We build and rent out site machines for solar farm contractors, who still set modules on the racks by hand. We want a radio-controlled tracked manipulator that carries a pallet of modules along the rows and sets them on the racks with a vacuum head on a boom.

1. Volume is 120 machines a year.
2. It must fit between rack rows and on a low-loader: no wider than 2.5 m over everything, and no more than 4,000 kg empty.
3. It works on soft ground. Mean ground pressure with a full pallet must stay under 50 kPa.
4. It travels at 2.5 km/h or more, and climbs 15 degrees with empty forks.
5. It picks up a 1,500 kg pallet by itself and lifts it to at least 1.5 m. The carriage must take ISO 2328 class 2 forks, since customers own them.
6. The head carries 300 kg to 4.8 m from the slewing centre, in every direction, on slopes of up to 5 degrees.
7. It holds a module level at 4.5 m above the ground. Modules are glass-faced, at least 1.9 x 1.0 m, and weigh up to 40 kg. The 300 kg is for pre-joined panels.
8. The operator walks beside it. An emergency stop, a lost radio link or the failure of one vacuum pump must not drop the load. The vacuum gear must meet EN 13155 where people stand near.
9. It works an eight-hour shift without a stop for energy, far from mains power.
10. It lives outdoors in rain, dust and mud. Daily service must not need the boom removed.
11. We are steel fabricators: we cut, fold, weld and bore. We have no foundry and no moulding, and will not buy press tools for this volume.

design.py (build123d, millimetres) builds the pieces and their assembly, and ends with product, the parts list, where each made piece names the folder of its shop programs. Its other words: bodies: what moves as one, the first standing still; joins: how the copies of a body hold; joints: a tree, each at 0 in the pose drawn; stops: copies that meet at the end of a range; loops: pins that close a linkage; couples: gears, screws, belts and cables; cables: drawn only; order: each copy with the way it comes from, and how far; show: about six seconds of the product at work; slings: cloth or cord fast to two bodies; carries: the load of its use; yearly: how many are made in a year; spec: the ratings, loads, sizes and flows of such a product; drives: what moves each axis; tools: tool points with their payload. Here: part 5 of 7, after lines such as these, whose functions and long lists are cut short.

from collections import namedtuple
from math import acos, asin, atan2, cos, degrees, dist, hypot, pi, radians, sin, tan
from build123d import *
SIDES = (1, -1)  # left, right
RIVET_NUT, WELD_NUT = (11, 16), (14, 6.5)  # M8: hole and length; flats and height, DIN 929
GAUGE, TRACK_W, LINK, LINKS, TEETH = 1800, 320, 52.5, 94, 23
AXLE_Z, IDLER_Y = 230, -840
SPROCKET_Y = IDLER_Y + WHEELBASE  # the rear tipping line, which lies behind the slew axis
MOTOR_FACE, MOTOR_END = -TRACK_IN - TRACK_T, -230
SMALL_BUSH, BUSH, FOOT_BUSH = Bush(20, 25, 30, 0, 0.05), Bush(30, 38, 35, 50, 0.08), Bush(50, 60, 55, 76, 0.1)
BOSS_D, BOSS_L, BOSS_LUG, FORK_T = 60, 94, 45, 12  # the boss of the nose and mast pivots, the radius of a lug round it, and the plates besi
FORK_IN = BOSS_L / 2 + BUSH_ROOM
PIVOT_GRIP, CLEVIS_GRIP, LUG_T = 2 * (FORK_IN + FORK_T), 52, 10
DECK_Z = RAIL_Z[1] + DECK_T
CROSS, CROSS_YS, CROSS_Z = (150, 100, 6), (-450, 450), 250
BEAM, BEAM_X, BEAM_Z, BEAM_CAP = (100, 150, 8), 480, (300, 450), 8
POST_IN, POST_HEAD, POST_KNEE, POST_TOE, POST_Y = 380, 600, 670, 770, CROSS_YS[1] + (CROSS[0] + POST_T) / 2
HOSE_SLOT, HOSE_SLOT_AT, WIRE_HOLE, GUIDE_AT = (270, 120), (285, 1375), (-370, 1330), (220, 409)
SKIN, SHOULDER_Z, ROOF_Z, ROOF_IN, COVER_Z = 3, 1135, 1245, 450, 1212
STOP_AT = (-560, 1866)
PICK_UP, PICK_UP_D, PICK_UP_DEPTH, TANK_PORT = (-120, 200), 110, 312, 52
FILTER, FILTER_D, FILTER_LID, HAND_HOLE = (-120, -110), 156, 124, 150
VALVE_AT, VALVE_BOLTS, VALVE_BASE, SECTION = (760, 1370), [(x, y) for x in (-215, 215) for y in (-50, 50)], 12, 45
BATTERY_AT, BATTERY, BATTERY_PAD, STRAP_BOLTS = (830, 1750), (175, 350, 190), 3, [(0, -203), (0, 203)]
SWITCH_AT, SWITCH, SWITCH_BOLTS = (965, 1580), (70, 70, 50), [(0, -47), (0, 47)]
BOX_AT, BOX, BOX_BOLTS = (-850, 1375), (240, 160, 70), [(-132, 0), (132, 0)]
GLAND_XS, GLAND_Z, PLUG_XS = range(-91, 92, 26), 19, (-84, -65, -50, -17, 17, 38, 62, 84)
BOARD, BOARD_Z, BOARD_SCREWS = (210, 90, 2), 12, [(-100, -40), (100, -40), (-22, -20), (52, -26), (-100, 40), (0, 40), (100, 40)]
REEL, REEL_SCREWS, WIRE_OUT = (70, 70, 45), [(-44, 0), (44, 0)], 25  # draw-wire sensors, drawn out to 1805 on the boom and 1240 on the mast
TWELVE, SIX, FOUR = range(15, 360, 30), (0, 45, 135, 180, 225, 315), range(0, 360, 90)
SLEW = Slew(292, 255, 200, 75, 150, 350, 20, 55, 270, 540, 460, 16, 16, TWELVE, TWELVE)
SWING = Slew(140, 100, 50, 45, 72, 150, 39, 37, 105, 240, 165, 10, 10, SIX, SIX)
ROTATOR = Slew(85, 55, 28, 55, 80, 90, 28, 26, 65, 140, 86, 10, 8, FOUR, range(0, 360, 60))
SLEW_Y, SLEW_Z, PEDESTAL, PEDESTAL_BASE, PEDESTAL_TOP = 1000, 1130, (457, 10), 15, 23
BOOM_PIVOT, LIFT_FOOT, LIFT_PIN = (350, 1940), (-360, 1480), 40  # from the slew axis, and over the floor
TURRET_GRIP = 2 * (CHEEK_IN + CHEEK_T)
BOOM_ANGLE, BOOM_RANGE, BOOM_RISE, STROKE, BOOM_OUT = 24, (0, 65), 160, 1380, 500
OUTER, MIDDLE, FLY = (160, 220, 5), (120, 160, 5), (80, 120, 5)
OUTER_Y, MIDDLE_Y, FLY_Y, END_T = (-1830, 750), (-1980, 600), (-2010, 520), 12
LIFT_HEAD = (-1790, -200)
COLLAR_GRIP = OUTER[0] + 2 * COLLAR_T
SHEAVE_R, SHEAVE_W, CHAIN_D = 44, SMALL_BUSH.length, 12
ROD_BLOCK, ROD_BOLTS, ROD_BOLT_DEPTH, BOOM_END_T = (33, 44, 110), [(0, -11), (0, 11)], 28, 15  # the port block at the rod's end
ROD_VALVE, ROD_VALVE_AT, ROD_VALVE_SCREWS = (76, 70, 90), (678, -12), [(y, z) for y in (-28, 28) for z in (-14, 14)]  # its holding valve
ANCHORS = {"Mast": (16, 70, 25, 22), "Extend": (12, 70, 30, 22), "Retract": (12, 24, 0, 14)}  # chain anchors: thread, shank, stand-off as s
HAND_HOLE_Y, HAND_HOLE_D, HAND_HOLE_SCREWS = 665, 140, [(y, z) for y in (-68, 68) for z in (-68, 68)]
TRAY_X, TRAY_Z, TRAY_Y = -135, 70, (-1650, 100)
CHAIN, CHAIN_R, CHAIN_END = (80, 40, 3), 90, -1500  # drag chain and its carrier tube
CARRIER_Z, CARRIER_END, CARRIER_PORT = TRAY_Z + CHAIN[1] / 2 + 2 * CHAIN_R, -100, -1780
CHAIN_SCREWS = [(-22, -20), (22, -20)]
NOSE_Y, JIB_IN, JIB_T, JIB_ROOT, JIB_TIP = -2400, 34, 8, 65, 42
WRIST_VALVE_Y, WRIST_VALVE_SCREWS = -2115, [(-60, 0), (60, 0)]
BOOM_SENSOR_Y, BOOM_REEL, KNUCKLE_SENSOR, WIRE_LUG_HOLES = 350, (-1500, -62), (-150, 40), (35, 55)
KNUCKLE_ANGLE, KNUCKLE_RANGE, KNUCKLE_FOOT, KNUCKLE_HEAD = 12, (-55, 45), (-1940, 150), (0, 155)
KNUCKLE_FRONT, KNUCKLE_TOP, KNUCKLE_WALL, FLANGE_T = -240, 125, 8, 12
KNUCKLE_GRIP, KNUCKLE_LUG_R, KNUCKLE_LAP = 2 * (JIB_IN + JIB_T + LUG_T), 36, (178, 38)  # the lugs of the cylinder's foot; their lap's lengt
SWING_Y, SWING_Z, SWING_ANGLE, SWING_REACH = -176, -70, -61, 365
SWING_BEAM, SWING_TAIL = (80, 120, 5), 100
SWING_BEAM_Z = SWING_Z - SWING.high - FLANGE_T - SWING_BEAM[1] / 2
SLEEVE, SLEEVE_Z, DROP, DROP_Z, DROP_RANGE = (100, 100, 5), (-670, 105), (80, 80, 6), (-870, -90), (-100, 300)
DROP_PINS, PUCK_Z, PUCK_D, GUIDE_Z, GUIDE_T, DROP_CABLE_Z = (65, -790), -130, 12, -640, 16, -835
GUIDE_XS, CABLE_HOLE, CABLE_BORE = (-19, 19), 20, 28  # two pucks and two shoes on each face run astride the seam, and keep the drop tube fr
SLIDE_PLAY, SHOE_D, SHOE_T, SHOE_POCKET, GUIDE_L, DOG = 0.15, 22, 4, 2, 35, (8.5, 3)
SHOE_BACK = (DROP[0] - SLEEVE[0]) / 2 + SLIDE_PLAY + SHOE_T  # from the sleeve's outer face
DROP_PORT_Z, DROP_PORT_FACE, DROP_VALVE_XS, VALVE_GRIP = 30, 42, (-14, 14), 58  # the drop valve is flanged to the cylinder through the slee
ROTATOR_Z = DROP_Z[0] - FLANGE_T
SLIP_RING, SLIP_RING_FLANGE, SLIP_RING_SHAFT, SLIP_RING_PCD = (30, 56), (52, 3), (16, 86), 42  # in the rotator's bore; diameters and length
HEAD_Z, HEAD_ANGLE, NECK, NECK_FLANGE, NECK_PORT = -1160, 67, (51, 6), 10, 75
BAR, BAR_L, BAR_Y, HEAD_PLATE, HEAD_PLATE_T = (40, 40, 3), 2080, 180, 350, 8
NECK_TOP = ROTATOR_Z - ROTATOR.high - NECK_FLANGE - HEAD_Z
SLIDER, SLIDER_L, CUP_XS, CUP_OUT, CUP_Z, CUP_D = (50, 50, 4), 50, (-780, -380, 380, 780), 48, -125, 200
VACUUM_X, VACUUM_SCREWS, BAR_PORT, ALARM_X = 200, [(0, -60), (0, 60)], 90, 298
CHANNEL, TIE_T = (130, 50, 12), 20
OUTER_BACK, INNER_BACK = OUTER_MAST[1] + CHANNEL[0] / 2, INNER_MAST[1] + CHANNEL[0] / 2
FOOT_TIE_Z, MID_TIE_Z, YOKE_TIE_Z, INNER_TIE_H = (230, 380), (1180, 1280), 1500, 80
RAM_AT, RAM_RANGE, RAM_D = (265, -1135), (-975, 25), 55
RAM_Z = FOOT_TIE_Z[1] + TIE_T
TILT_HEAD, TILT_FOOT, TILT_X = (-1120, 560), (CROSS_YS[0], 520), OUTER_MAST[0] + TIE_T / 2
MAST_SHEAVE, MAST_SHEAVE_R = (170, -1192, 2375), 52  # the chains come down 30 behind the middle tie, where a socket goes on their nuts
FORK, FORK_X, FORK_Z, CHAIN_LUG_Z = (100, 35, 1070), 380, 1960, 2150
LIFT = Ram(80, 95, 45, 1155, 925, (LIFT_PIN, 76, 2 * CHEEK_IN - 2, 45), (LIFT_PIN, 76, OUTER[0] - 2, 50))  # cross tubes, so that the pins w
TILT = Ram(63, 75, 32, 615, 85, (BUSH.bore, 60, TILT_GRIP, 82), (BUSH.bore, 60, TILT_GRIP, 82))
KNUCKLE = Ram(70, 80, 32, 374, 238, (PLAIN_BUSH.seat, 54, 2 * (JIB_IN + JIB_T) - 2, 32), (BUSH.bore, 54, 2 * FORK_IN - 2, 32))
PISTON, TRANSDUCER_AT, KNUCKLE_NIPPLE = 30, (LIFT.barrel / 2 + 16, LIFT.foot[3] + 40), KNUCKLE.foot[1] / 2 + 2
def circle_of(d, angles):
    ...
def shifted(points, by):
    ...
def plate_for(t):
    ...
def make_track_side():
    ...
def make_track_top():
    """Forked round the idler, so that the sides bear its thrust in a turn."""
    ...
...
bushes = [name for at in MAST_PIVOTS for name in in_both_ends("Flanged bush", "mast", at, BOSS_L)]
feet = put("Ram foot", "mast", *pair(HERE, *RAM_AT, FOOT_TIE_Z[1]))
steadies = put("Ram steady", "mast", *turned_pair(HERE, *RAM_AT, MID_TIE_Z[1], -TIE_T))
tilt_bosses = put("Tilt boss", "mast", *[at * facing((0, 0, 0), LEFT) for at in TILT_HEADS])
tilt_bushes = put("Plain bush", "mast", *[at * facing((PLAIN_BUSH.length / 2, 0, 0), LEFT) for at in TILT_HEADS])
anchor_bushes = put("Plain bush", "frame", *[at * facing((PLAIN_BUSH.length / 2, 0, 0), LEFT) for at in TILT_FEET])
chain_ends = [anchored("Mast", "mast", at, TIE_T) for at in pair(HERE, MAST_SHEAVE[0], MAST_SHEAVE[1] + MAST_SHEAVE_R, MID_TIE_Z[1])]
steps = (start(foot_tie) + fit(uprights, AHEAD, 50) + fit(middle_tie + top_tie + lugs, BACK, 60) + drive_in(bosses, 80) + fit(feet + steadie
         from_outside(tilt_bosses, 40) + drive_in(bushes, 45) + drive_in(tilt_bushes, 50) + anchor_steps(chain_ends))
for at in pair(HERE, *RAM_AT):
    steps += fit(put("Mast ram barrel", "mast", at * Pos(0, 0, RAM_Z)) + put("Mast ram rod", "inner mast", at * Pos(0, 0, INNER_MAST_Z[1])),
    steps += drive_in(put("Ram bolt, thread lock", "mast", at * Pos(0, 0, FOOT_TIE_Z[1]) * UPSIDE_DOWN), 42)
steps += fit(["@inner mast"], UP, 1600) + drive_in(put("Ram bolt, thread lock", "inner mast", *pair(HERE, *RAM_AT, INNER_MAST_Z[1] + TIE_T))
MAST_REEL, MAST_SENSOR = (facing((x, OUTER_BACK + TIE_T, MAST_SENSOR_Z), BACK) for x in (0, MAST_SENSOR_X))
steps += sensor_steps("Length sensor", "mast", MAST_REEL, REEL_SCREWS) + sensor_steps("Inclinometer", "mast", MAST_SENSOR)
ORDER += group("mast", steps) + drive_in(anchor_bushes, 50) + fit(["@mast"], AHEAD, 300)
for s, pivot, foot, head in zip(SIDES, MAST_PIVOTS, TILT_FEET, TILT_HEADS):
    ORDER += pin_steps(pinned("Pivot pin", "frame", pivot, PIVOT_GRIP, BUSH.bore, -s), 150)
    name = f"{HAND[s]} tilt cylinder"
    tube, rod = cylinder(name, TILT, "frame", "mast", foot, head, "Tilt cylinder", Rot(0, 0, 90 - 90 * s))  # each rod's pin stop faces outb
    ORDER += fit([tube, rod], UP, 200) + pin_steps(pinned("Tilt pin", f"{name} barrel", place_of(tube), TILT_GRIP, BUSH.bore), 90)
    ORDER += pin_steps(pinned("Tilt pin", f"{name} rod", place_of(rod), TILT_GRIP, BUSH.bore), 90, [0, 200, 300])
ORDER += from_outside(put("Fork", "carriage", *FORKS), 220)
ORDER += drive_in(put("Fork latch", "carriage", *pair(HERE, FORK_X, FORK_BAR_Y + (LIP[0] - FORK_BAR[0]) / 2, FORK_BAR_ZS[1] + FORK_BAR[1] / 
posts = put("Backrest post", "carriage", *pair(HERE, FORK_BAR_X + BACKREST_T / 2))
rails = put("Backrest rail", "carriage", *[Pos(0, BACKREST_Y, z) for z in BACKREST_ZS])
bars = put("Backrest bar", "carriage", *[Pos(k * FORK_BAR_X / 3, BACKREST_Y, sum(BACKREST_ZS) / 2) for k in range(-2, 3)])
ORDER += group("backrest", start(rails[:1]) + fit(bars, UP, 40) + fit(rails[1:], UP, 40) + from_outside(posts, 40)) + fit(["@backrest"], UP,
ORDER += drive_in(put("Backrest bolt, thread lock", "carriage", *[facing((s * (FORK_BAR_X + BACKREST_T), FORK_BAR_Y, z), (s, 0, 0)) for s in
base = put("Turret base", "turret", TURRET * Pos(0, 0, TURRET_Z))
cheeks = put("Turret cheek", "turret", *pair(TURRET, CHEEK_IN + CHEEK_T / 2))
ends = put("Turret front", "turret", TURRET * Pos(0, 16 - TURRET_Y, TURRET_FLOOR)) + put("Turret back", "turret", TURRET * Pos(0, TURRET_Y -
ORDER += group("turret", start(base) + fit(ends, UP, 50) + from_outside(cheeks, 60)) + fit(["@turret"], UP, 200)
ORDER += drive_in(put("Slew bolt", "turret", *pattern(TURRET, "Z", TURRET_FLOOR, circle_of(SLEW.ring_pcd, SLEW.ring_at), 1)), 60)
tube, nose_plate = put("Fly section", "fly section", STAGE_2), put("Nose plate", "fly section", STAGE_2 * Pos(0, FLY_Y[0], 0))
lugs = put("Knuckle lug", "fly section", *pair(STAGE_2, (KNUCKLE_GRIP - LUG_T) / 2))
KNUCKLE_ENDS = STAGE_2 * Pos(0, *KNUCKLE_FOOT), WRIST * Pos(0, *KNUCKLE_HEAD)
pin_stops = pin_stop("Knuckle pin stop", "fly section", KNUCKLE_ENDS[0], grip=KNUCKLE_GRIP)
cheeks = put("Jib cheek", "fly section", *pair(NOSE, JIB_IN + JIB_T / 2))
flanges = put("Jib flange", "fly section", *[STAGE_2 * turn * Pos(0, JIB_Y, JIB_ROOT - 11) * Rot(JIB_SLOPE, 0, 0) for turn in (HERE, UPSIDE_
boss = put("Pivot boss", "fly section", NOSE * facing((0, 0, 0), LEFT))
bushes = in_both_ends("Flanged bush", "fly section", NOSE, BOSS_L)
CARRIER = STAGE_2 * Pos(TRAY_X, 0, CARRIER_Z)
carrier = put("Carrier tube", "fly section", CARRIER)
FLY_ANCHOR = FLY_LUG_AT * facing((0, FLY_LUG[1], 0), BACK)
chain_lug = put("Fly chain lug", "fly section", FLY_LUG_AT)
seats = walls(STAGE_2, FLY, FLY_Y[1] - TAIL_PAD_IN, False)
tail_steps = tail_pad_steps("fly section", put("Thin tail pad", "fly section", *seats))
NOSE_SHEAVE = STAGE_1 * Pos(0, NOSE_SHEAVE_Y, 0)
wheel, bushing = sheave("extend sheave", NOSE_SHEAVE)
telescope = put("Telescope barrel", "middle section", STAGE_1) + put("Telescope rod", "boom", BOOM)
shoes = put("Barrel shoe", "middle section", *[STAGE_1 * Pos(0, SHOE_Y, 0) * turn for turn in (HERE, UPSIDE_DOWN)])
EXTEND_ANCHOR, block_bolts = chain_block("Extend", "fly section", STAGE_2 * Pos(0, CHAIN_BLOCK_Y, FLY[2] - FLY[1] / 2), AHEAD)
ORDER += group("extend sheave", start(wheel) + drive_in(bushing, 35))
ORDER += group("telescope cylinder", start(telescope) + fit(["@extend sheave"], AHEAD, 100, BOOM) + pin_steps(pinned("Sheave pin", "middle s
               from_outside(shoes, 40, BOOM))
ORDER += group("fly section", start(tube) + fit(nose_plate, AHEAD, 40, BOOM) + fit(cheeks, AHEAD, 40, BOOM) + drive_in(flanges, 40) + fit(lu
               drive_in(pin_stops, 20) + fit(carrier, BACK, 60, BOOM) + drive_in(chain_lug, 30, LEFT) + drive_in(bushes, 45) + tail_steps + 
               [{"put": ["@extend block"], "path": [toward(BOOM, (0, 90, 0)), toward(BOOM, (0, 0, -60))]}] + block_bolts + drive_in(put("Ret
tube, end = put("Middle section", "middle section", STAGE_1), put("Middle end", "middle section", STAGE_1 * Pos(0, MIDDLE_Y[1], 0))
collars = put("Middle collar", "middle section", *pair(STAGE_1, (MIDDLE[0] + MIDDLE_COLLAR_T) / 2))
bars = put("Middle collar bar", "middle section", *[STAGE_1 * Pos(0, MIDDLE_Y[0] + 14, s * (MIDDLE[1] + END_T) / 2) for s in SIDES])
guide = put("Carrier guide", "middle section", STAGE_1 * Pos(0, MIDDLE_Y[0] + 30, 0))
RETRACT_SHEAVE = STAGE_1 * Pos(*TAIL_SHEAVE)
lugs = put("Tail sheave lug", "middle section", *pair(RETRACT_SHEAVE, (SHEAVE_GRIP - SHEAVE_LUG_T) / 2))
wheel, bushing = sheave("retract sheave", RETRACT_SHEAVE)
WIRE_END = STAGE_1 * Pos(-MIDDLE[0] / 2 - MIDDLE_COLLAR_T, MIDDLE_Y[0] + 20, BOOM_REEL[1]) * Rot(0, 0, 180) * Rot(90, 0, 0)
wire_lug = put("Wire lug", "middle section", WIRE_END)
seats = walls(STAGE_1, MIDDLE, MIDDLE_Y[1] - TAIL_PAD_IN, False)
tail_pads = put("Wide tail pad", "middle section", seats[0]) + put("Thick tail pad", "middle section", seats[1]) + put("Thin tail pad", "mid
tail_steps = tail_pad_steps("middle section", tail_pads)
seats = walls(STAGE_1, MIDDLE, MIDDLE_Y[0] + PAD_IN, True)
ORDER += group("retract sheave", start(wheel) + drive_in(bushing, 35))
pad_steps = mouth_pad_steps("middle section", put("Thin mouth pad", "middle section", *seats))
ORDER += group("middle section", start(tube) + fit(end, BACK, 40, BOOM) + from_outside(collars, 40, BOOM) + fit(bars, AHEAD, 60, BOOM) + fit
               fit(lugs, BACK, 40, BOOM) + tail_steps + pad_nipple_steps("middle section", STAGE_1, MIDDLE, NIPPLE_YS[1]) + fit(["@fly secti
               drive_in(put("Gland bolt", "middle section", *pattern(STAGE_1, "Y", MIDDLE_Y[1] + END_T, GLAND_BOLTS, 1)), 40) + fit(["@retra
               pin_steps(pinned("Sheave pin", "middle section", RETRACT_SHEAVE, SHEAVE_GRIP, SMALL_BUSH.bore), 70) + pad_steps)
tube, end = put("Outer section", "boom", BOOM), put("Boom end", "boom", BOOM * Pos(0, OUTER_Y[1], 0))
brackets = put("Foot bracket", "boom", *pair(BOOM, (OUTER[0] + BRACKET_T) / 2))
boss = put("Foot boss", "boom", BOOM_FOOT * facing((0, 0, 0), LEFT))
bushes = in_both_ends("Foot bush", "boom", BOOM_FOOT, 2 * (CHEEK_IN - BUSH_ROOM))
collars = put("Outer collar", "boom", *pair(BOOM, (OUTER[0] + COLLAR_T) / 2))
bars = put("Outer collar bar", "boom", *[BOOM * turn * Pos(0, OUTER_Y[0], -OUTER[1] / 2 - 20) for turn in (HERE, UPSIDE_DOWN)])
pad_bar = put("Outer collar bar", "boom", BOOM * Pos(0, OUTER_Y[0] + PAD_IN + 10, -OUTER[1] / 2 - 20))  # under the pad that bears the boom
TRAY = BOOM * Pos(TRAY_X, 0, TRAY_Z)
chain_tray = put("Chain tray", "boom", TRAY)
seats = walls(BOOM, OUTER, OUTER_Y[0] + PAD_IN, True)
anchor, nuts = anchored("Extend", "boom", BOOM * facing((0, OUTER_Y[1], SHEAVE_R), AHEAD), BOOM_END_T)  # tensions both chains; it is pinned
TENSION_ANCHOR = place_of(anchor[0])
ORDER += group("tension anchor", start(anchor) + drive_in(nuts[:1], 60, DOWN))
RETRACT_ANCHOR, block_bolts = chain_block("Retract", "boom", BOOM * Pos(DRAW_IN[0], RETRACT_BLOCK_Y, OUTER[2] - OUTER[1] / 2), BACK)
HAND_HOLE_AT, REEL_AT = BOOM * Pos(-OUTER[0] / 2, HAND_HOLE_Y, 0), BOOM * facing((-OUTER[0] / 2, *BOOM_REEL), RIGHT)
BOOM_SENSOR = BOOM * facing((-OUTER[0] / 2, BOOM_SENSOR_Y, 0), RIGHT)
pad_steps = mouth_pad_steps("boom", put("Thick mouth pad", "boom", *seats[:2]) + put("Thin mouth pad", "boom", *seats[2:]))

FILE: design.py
ORDER += group("boom", start(tube) + fit(end, BACK, 40, BOOM) + from_outside(brackets, 40, BOOM) + drive_in(boss, 210) + from_outside(collars, 40, BOOM) + fit(bars, AHEAD, 60, BOOM) +
               fit(pad_bar, DOWN, 180, BOOM) + fit(chain_tray, RIGHT, 40, BOOM) + clinch_steps(6, "boom", chain_tray, pattern(TRAY, "Z", -SKIN, shifted(CHAIN_SCREWS, (0, CHAIN_END)), -1)) +
               drive_in(bushes, 65) + fit(["@middle section"], AHEAD, 2700, BOOM) + drive_in(put("Rod bolt, thread lock", "boom", *pattern(BOOM, "Y", OUTER_Y[1] + BOOM_END_T, ROD_BOLTS, 1)), 45) +
               [{"put": ["@retract block"], "path": [toward(BOOM, (0, -330, 0)), toward(BOOM, (0, 0, -150))]}] + block_bolts + pad_steps +
               [{"put": ["@tension anchor"], "path": [toward(BOOM, way) for way in ((0, -67, 0), (-45, 0, 0), (0, 0, -SHEAVE_R), (-100, 0, 0))]}] + drive_in(nuts[1:], 40) +
               fit(put("Telescope valve", "boom", BOOM), RIGHT, 100) + drive_in(put("Telescope valve screw", "boom", *pattern(BOOM, "X", ROD_PORT_FACE - VALVE_GRIP, ROD_PORT_SCREWS, -1)), 110) +
               fit(put("Hand hole cover", "boom", HAND_HOLE_AT), RIGHT, 40) + drive_in(put("Cover screw, thread lock", "boom", *pattern(HAND_HOLE_AT, "X", -SKIN, HAND_HOLE_SCREWS, -1)), 20) +
               pad_nipple_steps("boom", BOOM, OUTER, NIPPLE_YS[0]) + sensor_steps("Inclinometer", "boom", BOOM_SENSOR) + sensor_steps("Length sensor", "boom", REEL_AT, REEL_SCREWS))
LIFT_ENDS = TURRET * Pos(0, *LIFT_FOOT), BOOM * Pos(0, *LIFT_HEAD)
ORDER += fit(["@boom"], UP, 400) + keeper_steps(kept("Boom pin", "turret", TURRET, BOOM_PIVOT, TURRET_GRIP, FOOT_BUSH.bore), HERE)
lift_cylinder = cylinder("lift cylinder", LIFT, "turret", "boom", *LIFT_ENDS, "Lift cylinder")
TRANSDUCERS = [at for s in SIDES for at in pattern(place_of(lift_cylinder[0]), "X", 25 * s, [TRANSDUCER_AT], s)]
ORDER += group("lift cylinder", start(lift_cylinder) + drive_in(put("Pressure transducer", "lift cylinder barrel", *TRANSDUCERS), 20)) + fit(["@lift cylinder"], AHEAD, 400)
ORDER += keeper_steps(kept("Lift foot pin", "turret", TURRET, LIFT_FOOT, TURRET_GRIP, LIFT_PIN), HERE)
ORDER += keeper_steps(kept("Lift head pin", "boom", BOOM, LIFT_HEAD, COLLAR_GRIP, LIFT_PIN), BOOM, COLLAR_GRIP)
nuts = put("Clinch nut M6", "fly section", *pattern(CARRIER, "Z", CHAIN[1] / 2 - CHAIN[2], shifted(CHAIN_SCREWS, (0, CARRIER_END)), -1))
join("press", nuts, carrier)
ORDER += [{"put": nuts, "path": [toward(BOOM, (0, 0, -6)), toward(BOOM, (0, 40, 0))]}] + grommet_steps("Large grommet", "fly section", CARRIER * Pos(0, CARRIER_PORT, CHAIN[1] / 2), carrier)
ORDER += [{"put": put("Drag chain", "boom", TRAY), "path": [toward(BOOM, (0, 0, 35)), [-200, 0, 0]]}]
ORDER += one_by_one(put("Chain screw, thread lock", "boom", *pattern(TRAY, "Z", 4, shifted(CHAIN_SCREWS, (0, CHAIN_END)), 1)) +
                  put("Chain screw, thread lock", "fly section", *pattern(CARRIER, "Z", CHAIN[1] / 2 + 4, shifted(CHAIN_SCREWS, (0, CARRIER_END)), 1)), 20)
WRIST_VALVE = STAGE_2 * facing((-JIB_IN - JIB_T, WRIST_VALVE_Y, 0), RIGHT)
ORDER += drive_in(put("Wrist valve", "fly section", WRIST_VALVE), 60) + drive_in(put("Valve screw", "fly section", *pattern(WRIST_VALVE, "Z", 52, WRIST_VALVE_SCREWS, 1)), 70)
joint("boom lift", "hinge", "turret", "boom", BOOM_FOOT, RIGHT, range=[a - BOOM_ANGLE for a in BOOM_RANGE], after=FORKS_DOWN)
joint("telescope", "slide", "boom", "middle section", STAGE_1, AHEAD, range=[-BOOM_OUT, STROKE - BOOM_OUT], after=FORKS_DOWN)
joint("fly section", "slide", "middle section", "fly section", STAGE_2, AHEAD, range=[-BOOM_OUT, STROKE - BOOM_OUT])
joint("extend sheave", "hinge", "middle section", "extend sheave", NOSE_SHEAVE, LEFT)
joint("retract sheave", "hinge", "middle section", "retract sheave", RETRACT_SHEAVE, LEFT)

# Knuckle
SWING_SEAT, KNUCKLE_LEVEL = WRIST_AXIS * Pos(0, 0, SWING_Z) * UPSIDE_DOWN, WRIST * facing((-PIVOT_GRIP / 2, *KNUCKLE_SENSOR), RIGHT)
pin_stops = pin_stop("Knuckle pin stop", "knuckle", WRIST) + pin_stop("Knuckle pin stop", "knuckle", KNUCKLE_ENDS[1])
disc = put("Knuckle flange", "knuckle", SWING_SEAT)
sides = put("Knuckle side", "knuckle", *pair(WRIST, FORK_IN + FORK_T / 2))
front, top = put("Knuckle front", "knuckle", WRIST * Pos(0, KNUCKLE_FRONT, KNUCKLE_FLOOR)), put("Knuckle top", "knuckle", WRIST * Pos(0, KNUCKLE_FRONT, KNUCKLE_TOP))
weld(sides, disc, front, top)
weld(front, disc, top)
weld(pin_stops, sides[:1])
swing_drive = put("Swing housing", "knuckle", SWING_SEAT) + put("Swing ring", "swing arm", ARM * Pos(0, 0, SWING_Z) * UPSIDE_DOWN)
ORDER += group("knuckle", start(disc) + fit(front, UP, 40, WRIST) + fit(top, UP, 40, WRIST) + from_outside(sides, 100, WRIST) + drive_in(pin_stops, 20) + fit(swing_drive, DOWN, 60, WRIST) +
               grommet_steps("Blanking plug", "knuckle", WRIST_AXIS * Pos(0, 0, KNUCKLE_FLOOR), disc) +
               drive_in(put("Wrist bolt", "knuckle", *pattern(WRIST_AXIS, "Z", KNUCKLE_FLOOR, circle_of(SWING.fixed_pcd, SWING.fixed_at), 1)), 40) + sensor_steps("Inclinometer", "knuckle", KNUCKLE_LEVEL))
ORDER += fit(["@knuckle"], AHEAD, 200, WRIST) + pin_steps(pinned("Pivot pin", "knuckle", WRIST, PIVOT_GRIP, BUSH.bore), 150)
knuckle_cylinder = cylinder("knuckle cylinder", KNUCKLE, "fly section", "knuckle", *KNUCKLE_ENDS, "Knuckle cylinder")
bushes = in_both_ends("Plain bush", "knuckle cylinder barrel", place_of(knuckle_cylinder[0]), KNUCKLE.foot[2])
join("press", bushes, knuckle_cylinder[:1])
ORDER += group("knuckle cylinder", start(knuckle_cylinder) + drive_in(bushes, 50) + nipple_steps(knuckle_cylinder, facing((0, KNUCKLE_NIPPLE, 0), BACK))) + fit(["@knuckle cylinder"], UP, 250, BOOM)
ORDER += pin_steps(pinned("Knuckle pin", "fly section", KNUCKLE_ENDS[0], KNUCKLE_GRIP, BUSH.bore), 120) + pin_steps(pinned("Pivot pin", "knuckle", KNUCKLE_ENDS[1], PIVOT_GRIP, BUSH.bore), 150)
joint("knuckle", "hinge", "fly section", "knuckle", NOSE, RIGHT, range=KNUCKLE_RANGE, after=FORKS_DOWN)


# Swing arm and drop slide
def round_tube(section, z, across=(0,)):
    """On the four outer faces of the drop arm's tube, facing out."""
    return [SLIDE * Rot(0, 0, a) * facing((section[0] / 2, x, z), LEFT) for a in FOUR for x in across]


ROTATOR_SEAT = SLIDE * Pos(0, 0, ROTATOR_Z) * UPSIDE_DOWN
tube, disc = put("Drop tube", "drop slide", SLIDE), put("Drop flange", "drop slide", ROTATOR_SEAT)
shims, pucks = (put(piece, "drop slide", *round_tube(DROP, PUCK_Z, GUIDE_XS)) for piece in ("Puck shim", "Slide puck"))
DROP_ENDS = [SLIDE * Pos(0, 0, z) for z in DROP_PINS]
drop_cylinder = put("Drop cylinder barrel", "swing arm", DROP_ENDS[0] * Rot(180, 0, 0)) + put("Drop cylinder rod", "drop slide", DROP_ENDS[1] * Rot(180, 0, 0))
weld(tube, disc)
join("press", pucks, tube)
ORDER += group("drop slide", start(tube) + fit(disc, DOWN, 40, ARM) + drive_in(shims, 10) + drive_in(pucks, 20) + fit(drop_cylinder, UP, 750, ARM) +
               grommet_steps("Wrist grommet", "drop slide", SLIDE * facing((0, DROP[1] / 2, DROP_CABLE_Z), BACK), tube) +
               shimmed_pin_steps("Drop pin", "drop slide", DROP_ENDS[1], DROP[0], 100))
beam, beam_cap = put("Swing beam", "swing arm", ARM * Pos(0, 0, SWING_BEAM_Z)), put("Swing cap", "swing arm", ARM * Pos(0, SWING_TAIL, SWING_BEAM_Z))
SWING_FACE = SWING_BEAM_Z + SWING_BEAM[1] / 2
disc, tube = put("Swing flange", "swing arm", ARM * Pos(0, 0, SWING_FACE + FLANGE_T)), put("Drop sleeve", "swing arm", SLIDE)
guide_pads, seats = put("Guide pad", "swing arm", *round_tube(SLEEVE, GUIDE_Z)), round_tube(SLEEVE, GUIDE_Z, GUIDE_XS)
gusset = put("Swing gusset", "swing arm", SLIDE * Pos(0, SLEEVE[1] / 2, SWING_FACE))
sleeve_cap = put("Sleeve cap", "swing arm", SLIDE * Pos(0, 0, SLEEVE_Z[1]))
DROP_VALVE = SLIDE * facing((0, -DROP_PORT_FACE, DROP_PORT_Z), AHEAD)
weld(beam, beam_cap, disc, tube)
weld(gusset, beam, tube)
weld(guide_pads + sleeve_cap, tube)
lock_nuts, guide_screws = put("Guide lock nut", "swing arm", *[at * Pos(0, 0, GUIDE_T) for at in seats]), put("Guide screw", "swing arm", *[at * Pos(0, 0, SHOE_BACK + GUIDE_L - SHOE_POCKET) for at in seats])
shoes = put("Guide shoe", "swing arm", *[at * Pos(0, 0, SHOE_BACK) for at in seats])
shoe_steps = [{"put": [shoe], "path": [toward(ARM, (0, 0, -70)), toward(at, (0, 0, 150))]} for shoe, at in zip(shoes, seats)]
ORDER += group("swing arm", start(beam) + fit(beam_cap, BACK, 30, ARM) + fit(disc, UP, 30, ARM) + fit(tube, AHEAD, 40, ARM) + fit(gusset, UP, 300, ARM) + drive_in(guide_pads + sleeve_cap, 30) + fit(["@drop slide"], DOWN, 800, ARM) +
               shimmed_pin_steps("Long pin", "swing arm", DROP_ENDS[0], SLEEVE[0], 120) + shoe_steps + drive_in(guide_screws, 45) + drive_in(lock_nuts, 20) +
               drive_in(put("Drop valve", "swing arm", DROP_VALVE), 40) + drive_in(put("Drop valve screw", "swing arm", *pattern(DROP_VALVE, "Z", VALVE_GRIP, [(x, 0) for x in DROP_VALVE_XS], 1)), 80))
ORDER += fit(["@swing arm"], DOWN, 450, ARM) + drive_in(put("Wrist bolt", "swing arm", *pattern(ARM, "Z", SWING_FACE, circle_of(SWING.ring_pcd, SWING.ring_at), -1)), 40)
SLIP_RING_AT = ROTATOR_SEAT * Pos(0, 0, SLIP_RING_SEAT)
stator, rotor = put("Slip ring stator", "drop slide", SLIP_RING_AT), put("Slip ring rotor", "head", SLIP_RING_AT)
ORDER += drive_in(stator + rotor, 40) + drive_in(put("Sensor screw", "drop slide", *pattern(SLIP_RING_AT, "Z", SLIP_RING_FLANGE[1], SLIP_RING_SCREWS, 1)), 100)
ORDER += fit(put("Rotator housing", "drop slide", ROTATOR_SEAT) + put("Rotator ring", "head", HEAD * Pos(0, 0, ROTATOR_Z - HEAD_Z) * UPSIDE_DOWN), DOWN, 120, HEAD)
ORDER += one_by_one(put("Wrist bolt", "drop slide", *pattern(SLIDE, "Z", DROP_Z[0], circle_of(ROTATOR.fixed_pcd, ROTATOR.fixed_at), 1)), 35)
joint("wrist swing", "hinge", "knuckle", "swing arm", SWING_SEAT, DOWN, range=[-90 - SWING_ANGLE, 90 - SWING_ANGLE], after=FORKS_DOWN)
joint("drop", "slide", "swing arm", "drop slide", SLIDE * Pos(0, 0, GUIDE_Z), DOWN, range=DROP_RANGE, after=FORKS_DOWN)
joint("head rotation", "hinge", "drop slide", "head", ROTATOR_SEAT, DOWN, range=[-180, 180], after=FORKS_DOWN)

# Vacuum head
BARS = [HEAD * turn * Pos(0, BAR_Y, 0) for turn in (HERE, HALF_TURN)]
VACUUMS = [HEAD * turn * Pos(VACUUM_X, 0, HEAD_TOP) for turn in (HERE, HALF_TURN)]
CUPS = [at * Pos(x, CUP_OUT, 1) for at in BARS for x in CUP_XS]
plate, neck, disc = put("Head plate", "head", HEAD), put("Head neck", "head", HEAD), put("Neck flange", "head", HEAD * Pos(0, 0, NECK_TOP + NECK_FLANGE))
bars, ribs = put("Head bar", "head", *BARS), put("Head rib", "head", *pair(HEAD, HEAD_PLATE - 25, 0, HEAD_TOP - HEAD_PLATE_T - 10))
weld(plate, neck, bars, ribs)
weld(neck, disc)
weld(ribs, bars[:1], bars[1:])
steps = start(plate) + fit(neck, UP, 40, HEAD) + fit(disc, UP, 40, HEAD) + fit(ribs, DOWN, 40, HEAD) + drive_in(bars, 40, BACK)
for at, bar in zip(BARS, bars):
    steps += weld_nut_steps(at * Pos(BAR_PORT, 0, BAR[1] / 2), [bar])  # welded tight all round
for k in (1, 2, 0, 3, 5, 6, 4, 7):
    at, name = CUPS[k], f"cup holder {k + 1}"
    slider, lug = put("Cup slider", "head", at * Pos(0, -CUP_OUT, 0)), put("Cup lug", "head", at)
    weld(slider, lug)
    ORDER += group(name, start(slider) + drive_in(lug, 30, BACK) + weld_nut_steps(at * Pos(0, -CUP_OUT, SLIDER[1] / 2), slider) + drive_in(put("Cup stem", "head", at), 70, DOWN) +
                   drive_in(put("Stem nut", "head", at * Pos(0, 0, HEAD_PLATE_T / 2)), 55) + drive_in(put("Suction cup", "head", at * Pos(0, 0, CUP_Z)), 30, DOWN))
    steps += fit([f"@{name}"], (CUP_XS[k % 4] / abs(CUP_XS[k % 4]), 0, 0), 720, at) + drive_in(put("Slider screw, nylon patch", "head", at * Pos(0, -CUP_OUT, BAR[1] / 2 + 15)), 20)
plugs = put("Bar plug", "head", *[at * facing((s * BAR_L / 2, 0, 0), (s, 0, 0)) for at in BARS for s in SIDES])
join("press", plugs, bars)
steps += (drive_in(plugs, 30) + drive_in(put("Hose nipple", "head", *[at * Pos(BAR_PORT, 0, BAR[1] / 2 + WELD_NUT[1]) for at in BARS]), 20) + drive_in(put("Vacuum unit", "head", *VACUUMS), 60) +
          drive_in(put("Vacuum unit screw", "head", *[p for at in VACUUMS for p in pattern(at, "Z", -HEAD_PLATE_T, VACUUM_SCREWS, -1)]), 25))
ALARM = HEAD * Pos(ALARM_X, 0, HEAD_TOP) * Rot(0, 0, 90)

steps += sensor_steps("Vacuum alarm", "head", ALARM) + grommet_steps("Wrist grommet", "head", HEAD * facing((NECK[0] / 2, 0, NECK_PORT), LEFT), neck)
steps += grommet_steps("Drive grommet", "head", HEAD * Pos(0, 0, NECK_TOP + plate_for(NECK_FLANGE)), disc)
join("press", rotor, ["Drive grommet-1"])
ORDER += group("head", steps) + fit(["@head"], DOWN, 100, HEAD)
ORDER += one_by_one(put("Neck bolt", "head", *pattern(HEAD, "Z", NECK_TOP, circle_of(ROTATOR.ring_pcd, ROTATOR.ring_at), -1)), 35)


# ---------------------------------------------------------------- Chains, hoses and wires

CABLES = []
SUCTION, MAIN_HOSE, TRAVEL_HOSE, HOSE, THIN_HOSE, WIRE = 44, 28, 16, 14, 8, 5  # outsides; the hoses' bores are 32, 19, 10, 8 and 4
VALVE_FACE = -JIB_IN - JIB_T - 52


def on(body, frame, *corners):
    """Corners of a route in a body's frame; a fourth number is the corner's radius."""
    return [(body, Vector(spot(frame, *c[:3])), c[3] if len(c) > 3 else 0) for c in corners]


def fixed(*corners):
    return on("frame", HERE, *corners)


def lay(d, *runs, finish="black rubber"):
    """A cable from corner to corner, bent at no less than three and a half diameters."""
    corners = [corner for run in runs for corner in run]
    ways = [(b[1] - a[1]).normalized() for a, b in zip(corners, corners[1:])]
    through = [(corners[0][0], corners[0][1], ways[0])]
    for (body, at, r), before, after in zip(corners[1:], ways, ways[1:]):
        reach = (r or 3.5 * d) * tan(radians(before.get_angle(after)) / 2)
        for point, way in ((at - before * reach, before), (at + after * reach, after)):
            if (point - through[-1][1]).length > 1:
                through.append((body, point, way))
    through.append((corners[-1][0], corners[-1][1], ways[-1]))
    CABLES.append({"d": d, "finish": finish, "through": [[body, [round(v, 2) for v in at], [round(v, 4) for v in way]] for body, at, way in through]})


def over_sheave(body, frame, way, start, r=SHEAVE_R):
    """Half a turn round a sheave on x: it comes along a way in (y, z) on the side that start names."""
    return on(body, frame, *[(0, r * (way[0] + s * start[0]), r * (way[1] + s * start[1]), r) for s in SIDES])


# Leaf chains: the fly section goes twice as far as the middle section, and the carriage twice as far as the inner mast
BOOM_EYE, MAST_EYE = 2.2 * ANCHORS["Extend"][0], 2.2 * ANCHORS["Mast"][0] + ANCHORS["Mast"][2]
lay(CHAIN_D, on("boom", TENSION_ANCHOR, (0, 0, BOOM_EYE)), over_sheave("middle section", NOSE_SHEAVE, (-1, 0), (0, 1)), on("fly section", EXTEND_ANCHOR, (0, 0, BOOM_EYE)), finish="blackened steel")
lay(CHAIN_D, on("boom", RETRACT_ANCHOR, (0, 0, BOOM_EYE)), over_sheave("middle section", RETRACT_SHEAVE, (1, 0), (0, -1)), on("fly section", FLY_ANCHOR, (0, 0, BOOM_EYE)), finish="blackened steel")
for s, at in MAST_SHEAVES.items():
    x, y = s * MAST_SHEAVE[0], MAST_SHEAVE[1]
    lay(CHAIN_D, on("mast", HERE, (x, y + MAST_SHEAVE_R, MID_TIE_Z[1] + MAST_EYE)), over_sheave("inner mast", at, (0, 1), (1, 0), MAST_SHEAVE_R),
        on("carriage", HERE, (x, y - MAST_SHEAVE_R, CHAIN_LUG_Z + TIE_T + MAST_EYE)), finish="blackened steel")

# Oil from the tank through pump, valve bank and cooler back to the filter; diesel; coolant
OIL, RETURN, FUEL = on_tank(1, *PICK_UP, 33), on_tank(1, *FILTER, 33), on_tank(-1, *PICK_UP, 33) * HALF_TURN


def drain_port(angle):
    """Straight into the side of the filter's head."""
    return on("frame", RETURN * Rot(0, 0, angle), (FILTER_D / 2 + 60, 0, 15), (FILTER_D / 2, 0, 15))


lay(SUCTION, on("frame", OIL, (0, 55, 0), (0, 400, 0)), on("frame", PUMP, (255, 0, 457), (255, 0, 85)))
lay(MAIN_HOSE, on("frame", PUMP, (280, 0, 0), (385, 0, 0), (385, 0, 200)), on("frame", VALVES, (-300, 200, 122), (-300, 0, 57), (-198, 0, 57)))
lay(MAIN_HOSE, on("frame", VALVES, (198, 0, 57), (298, 0, 57), (298, 0, 426), (40, 50, 426)), on("frame", COOLER, (0, -340, 426), (0, -240, 426)))
lay(MAIN_HOSE, on("frame", COOLER, (0, -240, 394), (0, -340, 394)), on("frame", RETURN, (-180, 625, 15), (-180, 0, 0), (-FILTER_D / 2, 0, 0)))
lay(THIN_HOSE, on("frame", PUMP, (170, -30, 100), (170, -290, 100)), on("frame", VALVES, (VALVE_XS[0], 130, 100), (VALVE_XS[0], 60, 100)))  # load signal
lay(HOSE, on("frame", PUMP, (85, 0, 85), (85, 0, 560)), on("frame", RETURN, (0, 335, 103), (30, 235, 103)), drain_port(80))  # the pump's case drain
for d, x in ((10, 0), (THIN_HOSE, -16)):  # feed and return
    lay(d, on("frame", FUEL, (x, -54, 0), (x, -145 - x / 2, 0)), on("frame", ENGINE, (-90 - x, -250, 390), (-90 - x, -250, 160), (-90 - x, -200, 160)))
lay(32, on("frame", ENGINE, (-335, 0, FAN_Z + 70), (-335, 0, 555), (-505, 0, 555)))
lay(30, on("frame", ENGINE, (-335, 97, 120), (-335, 205, 120), (-505, 205, 120)))


def from_valve(section, s, level):
    """From a port of the bank, through the deck's slot and down to a level; and the x at which it comes down."""
    x, y, top, lane = VALVE_AT[0] + VALVE_XS[section], VALVE_AT[1] + s * 28, DECK_Z + VALVE_TOP + 64 + 22 * section, HOSE_SLOT_AT[0] + 115 - 35 * section
    return fixed((x, y, DECK_Z + VALVE_TOP), (x, y, top), (lane, y, top), (lane, y, level)), lane


def through_the_guides(lane, aside, level):
    x = GUIDE_AT[0] + aside
    return fixed((lane, 800, level, 150), (x, CROSS_YS[1] + 100, level, 150), (x, CROSS_YS[0] - 15, level))


def along_the_boom(lane, port):
    """Under the tray, round into the drag chain, through the carrier tube, out at its place (x, y) in the port, and over the knuckle cylinder to the wrist valve."""
    x, low, (u, v) = TRAY_X + lane, TRAY_Z + CHAIN[1] / 2, port
    rise, end = CARRIER_PORT - 8 + v, 0.85 * lane + VALVE_FACE + 26
    return (on("boom", BOOM, (x, 110, low - 100, 60), (x, TRAY_Y[0] - 60, low - 100, 50), (x, TRAY_Y[0] - 60, low, 50)) +
            on("middle section", BOOM, (x, LOOP_Y + CHAIN_R, low, CHAIN_R), (x, LOOP_Y + CHAIN_R, CARRIER_Z, CHAIN_R)) +
            on("fly section", STAGE_2, (x, CARRIER_END, CARRIER_Z), (x, CARRIER_PORT + 300, CARRIER_Z), (TRAY_X + u, rise, CARRIER_Z + v / 2), (lane - 115, rise, 520, 130),
               (lane - 100, -2130, 470, 350), (lane - 100, -2320, 320, 150), (lane - 100, -2290, 0), (end, -2230, 0), (end, WRIST_VALVE_Y - 75, 0)))


# The rams lift together on one line, and come down by their load
run, lane = from_valve(3, -1, GUIDE_AT[1])
lay(HOSE, run, through_the_guides(lane, -13, GUIDE_AT[1]), fixed((GUIDE_AT[0] - 13, -750, GUIDE_AT[1], 150)),
    on("mast", HERE, (RAM_AT[0], -980, RAM_Z + 60, 150), (RAM_AT[0], RAM_AT[1] + RAM_D / 2, RAM_Z + 60)))
lay(HOSE, on("mast", HERE, *[(s * (RAM_AT[0] - RAM_D / 2), RAM_AT[1], RAM_Z + 60) for s in SIDES]))

for s in SIDES:  # each section's two lines, and each travel motor's case drain
    x, z = HOSE_SLOT_AT[0] - 95 + 12 * s, AXLE_Z + 43
    lay(10, fixed((s * (GAUGE / 2 + MOTOR_END), SPROCKET_Y, z), (x, SPROCKET_Y, z), (x, VALVE_AT[1], z), (x, VALVE_AT[1], 1075)), drain_port(117 - 11 * s))
    for section, side in enumerate(SIDES):  # travel motors
        z, y = AXLE_Z + 9 - 11 * s, SPROCKET_Y - 20 * s
        run, lane = from_valve(section, s, z)
        lay(TRAVEL_HOSE, run, fixed((lane, y, z), (side * (GAUGE / 2 + MOTOR_END), y, z)))
    level = GUIDE_AT[1] - 11 * s
    tilt_blocks = [place_of(f"Tilt cylinder barrel-{k}") for k in (1, 2)]
    run, lane = from_valve(2, s, level)
    y = TILT.foot[3] + 38 + 10 * s
    lay(HOSE, run, through_the_guides(lane, 7, level), fixed((GUIDE_AT[0] + 7, TILT_FOOT[0] + 10 - y, level)), on("left tilt cylinder barrel", tilt_blocks[0], (-135, 50, y), (-25, 50, y)))
    y += 42
    lay(HOSE, on("left tilt cylinder barrel", tilt_blocks[0], (-25, 50, y), (-170, 50, y, 90), (-260, -170, y, 120)),
        on("right tilt cylinder barrel", tilt_blocks[1], (260, -170, y, 120), (170, 50, y, 90), (25, 50, y)))
    x, over = -18 * s, 1935 - 10 * s
    run, lane = from_valve(4, s, level)
    lay(HOSE, run, on("frame", TURRET, (lane, -35, level), (x, -35, level)), on("turret", TURRET, (x, -35, 1850, 90)),
        on("lift cylinder barrel", place_of("Lift cylinder barrel-1"), (x * 0.7, 220, 105, 150), (x * 0.7, LIFT.barrel / 2 + 32, 105)))
    run, lane = from_valve(5, s, level)
    lay(HOSE, run, on("frame", TURRET, (lane, 0, level), (x, 0, level)), on("turret", TURRET, (x, 0, over), (-230, 0, over), (-230, BOOM_PIVOT[0] - 20, over, 100)),
        on("boom", BOOM, (-225, 260, -50 - 10 * s, 100), *[(out, ROD_VALVE_AT[0], ROD_VALVE_AT[1] - 18 * s) for out in (-200, ROD_PORT_FACE - ROD_VALVE[2])]))
    run, lane = from_valve(6, s, level)
    lay(HOSE, run, on("frame", TURRET, (lane, 35, level), (x, 35, level)), on("turret", TURRET, (x, 35, over), (-172 + 14 * s, 35, over), (-172 + 14 * s, BOOM_PIVOT[0] + 100, over, 60)),
        along_the_boom(12.5 * s, (7.5 * s, -7)))
    x, y, z = VALVE_AT[0] + VALVE_XS[7], VALVE_AT[1] + 28 * s, SLEW_Z + SLEW.worm_z - 0.8 * SLEW.worm_r
    lay(HOSE, fixed((x, y, DECK_Z + VALVE_TOP), (x, y, 980), (-420 + 20 * s, y, 980), (-420 + 20 * s, SLEW_Y + SLEW.worm, 1050), (-420 + 20 * s, SLEW_Y + SLEW.worm, z)))

    # From the wrist valve to the knuckle cylinder and to the swing motor
    lay(THIN_HOSE, on("fly section", STAGE_2, (VALVE_FACE, WRIST_VALVE_Y + 32 + 6 * s, 18), (VALVE_FACE - 34, WRIST_VALVE_Y + 32 + 6 * s, 18)),
        on("knuckle cylinder barrel", place_of("Knuckle cylinder barrel-1"), (VALVE_FACE - 34, 52, 115 - 6 * s), (-25, 52, 115 - 6 * s)))


def to_swing_drive(d, z):
    motor_end = SWING.worm_l + 3.8 * SWING.worm_r
    lay(d, on("fly section", STAGE_2, (VALVE_FACE, WRIST_VALVE_Y + 2, z), (-SWING.worm - 10 - z, WRIST_VALVE_Y + 2, z), (-SWING.worm - z, WRIST_VALVE_Y, -190, 60)),
        on("knuckle", WRIST_AXIS, (-SWING.worm - z, motor_end + 50, SWING_Z - SWING.worm_z), (-SWING.worm - z, motor_end, SWING_Z - SWING.worm_z)))


for d, z in ((THIN_HOSE, 10), (THIN_HOSE, -10), (WIRE, 0)):
    to_swing_drive(d, z)


def wrist_loop(a, b):
    """One of six lines that hang in a bundle from the jib and rise beside the swing beam: a is its place outward in the loop, b across it."""
    y = WRIST_VALVE_Y - 36 + a
    return (on("fly section", STAGE_2, (VALVE_FACE, y, -10 - b), (VALVE_FACE - 40 + b, y, -10 - b), (-120 + b, y - 25, -200, 400), (-125 + b, y + 30, -800 - a, 190)) +
            on("swing arm", SLIDE, (-90 + b, 150 - a, -880 - a, 150), (-60 + b, 100 - a, -416, 300)))


def down_the_slide(a, b):
    """A bight beside the sleeve gives the drop slide its stroke."""
    return (on("swing arm", SLIDE, (-66 + b, 90 - a, -120 - a, 50), (-250 + b, -165 + a, -120 - a, 120)) + on("drop slide", SLIDE, (-250 + b, -165 + a, -800 + a, 150)))


for s in SIDES:
    lay(THIN_HOSE, wrist_loop(4.5 * s, 9), on("swing arm", SLIDE, (-68, 50 - 4.5 * s, 70 - 4.5 * s, 80), (-55, -250 + 6 * s, 130 - 6 * s, 70), (10 * s, -250 + 6 * s, -30 + 6 * s, 60),
                                             (10 * s, -SLEEVE[1] / 2 - 55, -30 + 6 * s)))
    motor_top = ROTATOR_Z - ROTATOR.worm_z + 0.8 * ROTATOR.worm_r
    lay(THIN_HOSE, wrist_loop(4.5 * s, 0), down_the_slide(4.5 * s, 0), on("drop slide", SLIDE, (-ROTATOR.worm, 135 + 6 * s, -800 + 4.5 * s), (-ROTATOR.worm, 135 + 6 * s, motor_top)))
lay(WIRE, wrist_loop(4.5, -9), down_the_slide(4.5, -9), on("drop slide", SLIDE, (-ROTATOR.worm, 105, -815), (-ROTATOR.worm, 105, motor_top)))  # the rotator's encoder
lay(12, wrist_loop(-4.5, -11), down_the_slide(-4.5, -11), on("drop slide", SLIDE, (-75, 88, DROP_CABLE_Z), (0, 88, DROP_CABLE_Z), (0, 0, DROP_CABLE_Z)),
    on("drop slide", SLIP_RING_AT, (0, 0, 0)))  # both vacuum units' supplies and signals, to the slip ring and on from it
lay(12, on("head", SLIP_RING_AT, (0, 0, SLIP_RING_SHAFT[1])), on("head", HEAD, (0, 0, NECK_PORT - 4), (VACUUM_X - 58, 0, NECK_PORT - 4)))
lay(9, on("head", HEAD, *[(s * (VACUUM_X - 65), 60, 28) for s in SIDES]))
lay(WIRE, on("head", HEAD, (VACUUM_X + 65, 62, 28), (ALARM_X + 55, 62, 28), (ALARM_X + 55, 0, 28), (ALARM_X + 22, 0, 28)))  # the alarm's supply, and both vacuum switches
lay(WIRE, on("fly section", STAGE_2, (VALVE_FACE, WRIST_VALVE_Y - 60, 22), (VALVE_FACE - 30, WRIST_VALVE_Y - 60, 22), (VALVE_FACE - 60, NOSE_Y + 110, -60, 80)),
    on("knuckle", KNUCKLE_LEVEL, (60, 0, 90, 50), (0, 0, 70), (0, 0, 26)))

# Vacuum: two circuits, each of one unit, one bar as its reservoir, and two cups on each bar: the outer four, and the inner four
for turn, reach, lane, z in zip((HERE, HALF_TURN), CUP_XS[:1:-1], (128, 147), (40, 24)):
    lay(THIN_HOSE, on("head", HEAD * turn, (VACUUM_X - 65, 20, 45), (BAR_PORT, 20, 45), (BAR_PORT, 110, 85), (BAR_PORT, BAR_Y, 85), (BAR_PORT, BAR_Y, BAR[1] / 2 + WELD_NUT[1] + 18)), finish="white plastic")
    for s in SIDES:
        for k in SIDES:
            x, y, port = s * reach, k * (BAR_Y + CUP_OUT), VACUUM_X - 15 + 25 * s
            lay(THIN_HOSE, on("head", HEAD * turn, (port, k * 80, z), (port, k * lane, z), (x - s * 100, k * lane, z), (x - s * 50, y - k * 30, 90), (x, y, 90), (x, y, STEM_Z[1] + 1)),
                finish="white plastic")


def from_gland(number, aside=0):
    """From its terminal on the relay board, out through a gland."""
    x = GLAND_XS[number] + aside
    return on("frame", CONTROL, (PLUG_XS[number] + aside, -BOARD[1] / 2 + 1, GLAND_Z), (x, 14 - BOX[1] / 2, GLAND_Z), (x, -BOX[1] / 2 - 55, GLAND_Z))


def under_the_deck(dx, dy, level):
    return fixed((WIRE_HOLE[0] + dx, WIRE_HOLE[1] + dy, DECK_Z + 70), (WIRE_HOLE[0] + dx, WIRE_HOLE[1] + dy, level))


GLAND_Y = BOX_AT[1] - BOX[1] / 2 - 55
for s, colour in zip(SIDES, ("red rubber", "black rubber")):
    post, x = Pos(0, -s * 140, BATTERY[2]) * CELLS * Pos(-50, 0, 0), BOX_AT[0] + GLAND_XS[0] + 2.4 * s
    source, z = (MASTER * Pos(0, -25, SWITCH[2]) if s > 0 else post * Pos(0, 0, 18)).position, 900 - 5 * s
    lay(4.5, from_gland(0, 2.4 * s), fixed((x, GLAND_Y, z), (x, 1460, z), (source.X, 1460, z), (source.X, source.Y, z), tuple(source)), finish=colour)
    if s > 0:
        lay(12, on("frame", post, (0, 0, 18), (0, 0, 62)), on("frame", MASTER, (0, 25, BATTERY[2] + 62), (0, 25, SWITCH[2])), finish=colour)
        lay(12, on("frame", MASTER, (-SWITCH[0] / 2, -25, 35), (-280, -25, 35)), on("frame", ENGINE, (780, -205, 275), (500, -205, 275), (280, -140, 275), (280, -140, 162)), finish=colour)
    else:
        lay(12, on("frame", post, (-9, 0, 9), (-560, 0, 9)), on("frame", ENGINE, (370, 0, 275), (370, 0, 215)), finish=colour)
    x = s * (BEAM_X - BEAM[0] / 2 - 15)
    lay(4.5, from_gland(2, 2.4 * s), fixed((BOX_AT[0] + GLAND_XS[2] + 2.4 * s, GLAND_Y, 790 - 3 * s), (-450, GLAND_Y, 790 - 3 * s)), under_the_deck(8 * s, -12, 500),
        fixed((x, 1260, 500), (s * (POST_IN - 20), POST_Y, 500), (x, 0, 500), (x, -880, 500)), on("frame", FENDERS[s] * LAMP_SEAT, (0, 0, -90), (0, 0, 0)))
lay(6, from_gland(1), fixed((BOX_AT[0] + GLAND_XS[1], GLAND_Y, 1165), (STOP_AT[0], 1600, 1165)), on("frame", STOP, (0, 0, -80), (0, 0, -45)))

lay(8, from_gland(3), fixed((BOX_AT[0] + GLAND_XS[3], GLAND_Y, 756)), on("frame", RADIO, (-40, -135, 120), (-40, -45, 120), (-40, -45, 70)))
lay(6, from_gland(4), fixed((BOX_AT[0] + GLAND_XS[4], GLAND_Y - 12, 770), (-420, GLAND_Y - 12, 770)), on("frame", ENGINE, (-30, -270, 140), (-30, -200, 140)))
for number, d, lane, port, (dx, dy), y in ((5, 9, 0, (0, 9), (0, 2), 35), (6, 10, -25.5, (-11, 8), (11, 3), 47), (7, 10, 25.5, (11, 8), (4, 14), 23)):  # wrist valve, and each vacuum unit
    x, step = BOX_AT[0] + GLAND_XS[number], number - 5
    level = (420, 434, 409)[step]  # under the pedestal's base
    lay(d, from_gland(number), fixed((-450, GLAND_Y, DECK_Z + GLAND_Z + 60 - 20 * step)), under_the_deck(dx, dy, level), on("frame", TURRET, (-52, y, level)),
        on("turret", TURRET, (-52, y, 1908), (-172 + lane, y, 1908), (-172 + lane, BOOM_PIVOT[0] + 100, 1935, 60)), along_the_boom(lane, port))
lay(7, on("frame", RADIO, (60, 70, 40), (60, 100, 40)), on("frame", ENGINE, (150, -285, 120), (150, -182, 120)))  # oil pressure, coolant heat
lay(WIRE, on("frame", RADIO, (100, 15, 20)), on("frame", START_RELAY, (-45, 0, 20)))  # the coils of the start and glow relays
lay(8, on("frame", START_RELAY, (25, 35, 30), (25, 65, 30)), on("frame", ENGINE, (260, -270, 120), (260, -182, 120)), finish="red rubber")  # from the starter's battery stud
lay(6, on("frame", START_RELAY, (5, 35, 30), (5, 100, 30)), on("frame", ENGINE, (200, -245, 120), (200, -182, 120)), finish="red rubber")  # to its solenoid
lay(8, on("frame", START_RELAY, (-25, 35, 30), (-25, 130, 30)), on("frame", ENGINE, (35, -240, 270), (35, -105, 270)), finish="red rubber")  # to the glow plugs
lay(WIRE, on("frame", RADIO, (85, -70, 34), (85, -105, 34), (222, -170, 30)), on("frame", HORN, (-98, 0, 30), (-45, 0, 30)))
lay(14, on("frame", RADIO, (0, 45, 70), (0, 45, 164), (140, 90, 164)), on("frame", VALVES, (VALVE_XS[4], 160, 164), (VALVE_XS[4], 160, 62), (VALVE_XS[4], 100, 62)))
lay(WIRE, on("frame", RADIO, (70, -70, 20), (70, -110, 20), (210, -175, 16)), on("frame", LEVEL, (-330, 0, 16), (-24, 0, 16)))
lay(WIRE, on("frame", RADIO, (100, -30, 55)), under_the_deck(-12, 12, 400), on("frame", TURRET, (-52, 0, 400)), on("turret", TURRET, (-52, 0, 1890), (-215, 0, 1890), (-215, BOOM_PIVOT[0], 1890, 100)),
    on("boom", BOOM_SENSOR, (-120, 0, 70), (0, 0, 55), (0, 0, 26)))
lay(WIRE, on("boom", BOOM_SENSOR, (0, 0, 26), (0, 0, 48), (0, -62, 48), (-90, -62, 17), (-460, -62, 17)), on("boom", REEL_AT, (REEL[0] / 2, 0, 17)))  # CAN, on from a tee
lay(1, on("boom", REEL_AT, (-REEL[0] / 2, 0, WIRE_OUT)), on("middle section", WIRE_END, (WIRE_LUG_HOLES[0], 0, 0)), finish="stainless steel")
for s, at in zip(SIDES, TRANSDUCERS):
    lay(WIRE, on("frame", RADIO, (100, -48 + 4 * s, 62)), under_the_deck(-15, -1 + 4 * s, 380 + 4 * s), on("frame", TURRET, (-42 * s, -58, 380 + 4 * s)), on("turret", TURRET, (-42 * s, -58, 1760, 90)),
        on("lift cylinder barrel", place_of("Lift cylinder barrel-1"), (90 * s, 200, TRANSDUCER_AT[1], 80), (90 * s, *TRANSDUCER_AT)), on("lift cylinder barrel", at, (0, 0, 45)))
lay(WIRE, on("frame", RADIO, (100, -58, 50)), under_the_deck(0, -18, GUIDE_AT[1] + 15), fixed((GUIDE_AT[0] - 40, 900, GUIDE_AT[1] + 15)), through_the_guides(GUIDE_AT[0] - 40, -9, GUIDE_AT[1] + 15),
    fixed((GUIDE_AT[0] - 9, -700, GUIDE_AT[1] + 15, 150)), on("mast", HERE, (100, -1120, 480, 150), (0, OUTER_BACK + TIE_T + 20, 800, 150)), on("mast", MAST_REEL, (0, REEL[1] / 2, 20)))
lay(WIRE, on("mast", MAST_REEL, (-REEL[0] / 2, 0, 16)), on("mast", MAST_SENSOR, (24, 0, 16)))
lay(1, on("mast", MAST_REEL, (0, -REEL[1] / 2, WIRE_OUT)), on("inner mast", place_of("Mast wire lug-1"), (WIRE_LUG_HOLES[1], 0, 0)), finish="stainless steel")
lay(WIRE, on("frame", RADIO, (80, -25, 70), (80, -25, 460)), fixed((-460, SLEW_Y + SLEW.worm, SLEW_Z + SLEW.worm_z - 0.8 * SLEW.worm_r)))  # the slew drive's encoder


# ---------------------------------------------------------------- Assembly

SCREWS = {
    "Shaft bolt, thread lock": "ISO4017 M12x30", "Tensioner bolt, thread lock": "ISO4017 M12x30", "Travel drive bolt": "ISO4762 M12x45",
    "Cover bolt, thread lock": "ISO4017 M8x12", "Mount bolt, thread lock": "ISO4017 M12x20", "Pump bolt": "ISO4762 M12x40",
    "Engine bolt, thread lock": "ISO4017 M12x30", "Foot bolt, thread lock": "ISO4017 M8x16", "Valve bolt": "ISO4017 M8x20",
    "Panel screw, thread lock": "ISO7380 M6x10", "Case screw, nylon patch": "ISO7380 M6x12", "Chain screw, thread lock": "ISO7380 M6x12",
    "Tank screw, thread sealant": "ISO7380 M5x10", "Hinge screw, thread lock": "ISO7380 M5x12", "Sensor screw": "ISO7380 M4x8",
    "Board screw": "ISO7045 M3x8", "Lid screw": "ISO4762 M4x12", "Slew bolt": "ISO4017 M16x50",
    "Door screw, thread lock": "ISO7380 M5x8", "Fender screw, thread lock": "ISO7380 M8x20", "Ram bolt, thread lock": "ISO4017 M12x40",
    "Block bolt, thread lock": "ISO4017 M8x20", "Backrest bolt, thread lock": "ISO4017 M12x30", "Tail pad screw, thread lock": "ISO7380 M5x12",
    "Mouth pad screw, thread lock": "ISO4762 M8x16", "Gland bolt": "ISO4762 M8x30", "Cover screw, thread lock": "ISO7380 M6x8",
    "Keeper screw, thread lock": "ISO4017 M10x20", "Valve screw": "ISO4762 M8x60", "Drop valve screw": "ISO4762 M6x70",
    "Wrist bolt": "ISO4762 M10x30", "Slider screw, nylon patch": "ISO4017 M8x16", "Vacuum unit screw": "ISO7380 M6x16",
    "Neck bolt": "ISO4762 M8x25", "Rod bolt, thread lock": "ISO4762 M12x35", "Telescope valve screw": "ISO4762 M6x70",
}


def laid(name, piece):
    return [place * piece for place in PLACES[name]]


if __name__ == "__main__":
    assembly = Compound(children=[
        *laid("Track side", make_track_side()),  # Track side
        *laid("Track top", make_track_top()),  # Track top
        *laid("Bulkhead", make_bulkhead()),  # Bulkhead
        *laid("Diaphragm", make_diaphragm()),  # Diaphragm
        *laid("Track skid", make_track_skid()),  # Track skid
        *laid("Yoke guide", make_yoke_guide()),  # Yoke guide
        *laid("Motor plate", make_motor_plate()),  # Motor plate
        *laid("Motor rib", make_motor_rib()),  # Motor rib
        *laid("Lashing eye", make_lashing_eye()),  # Lashing eye
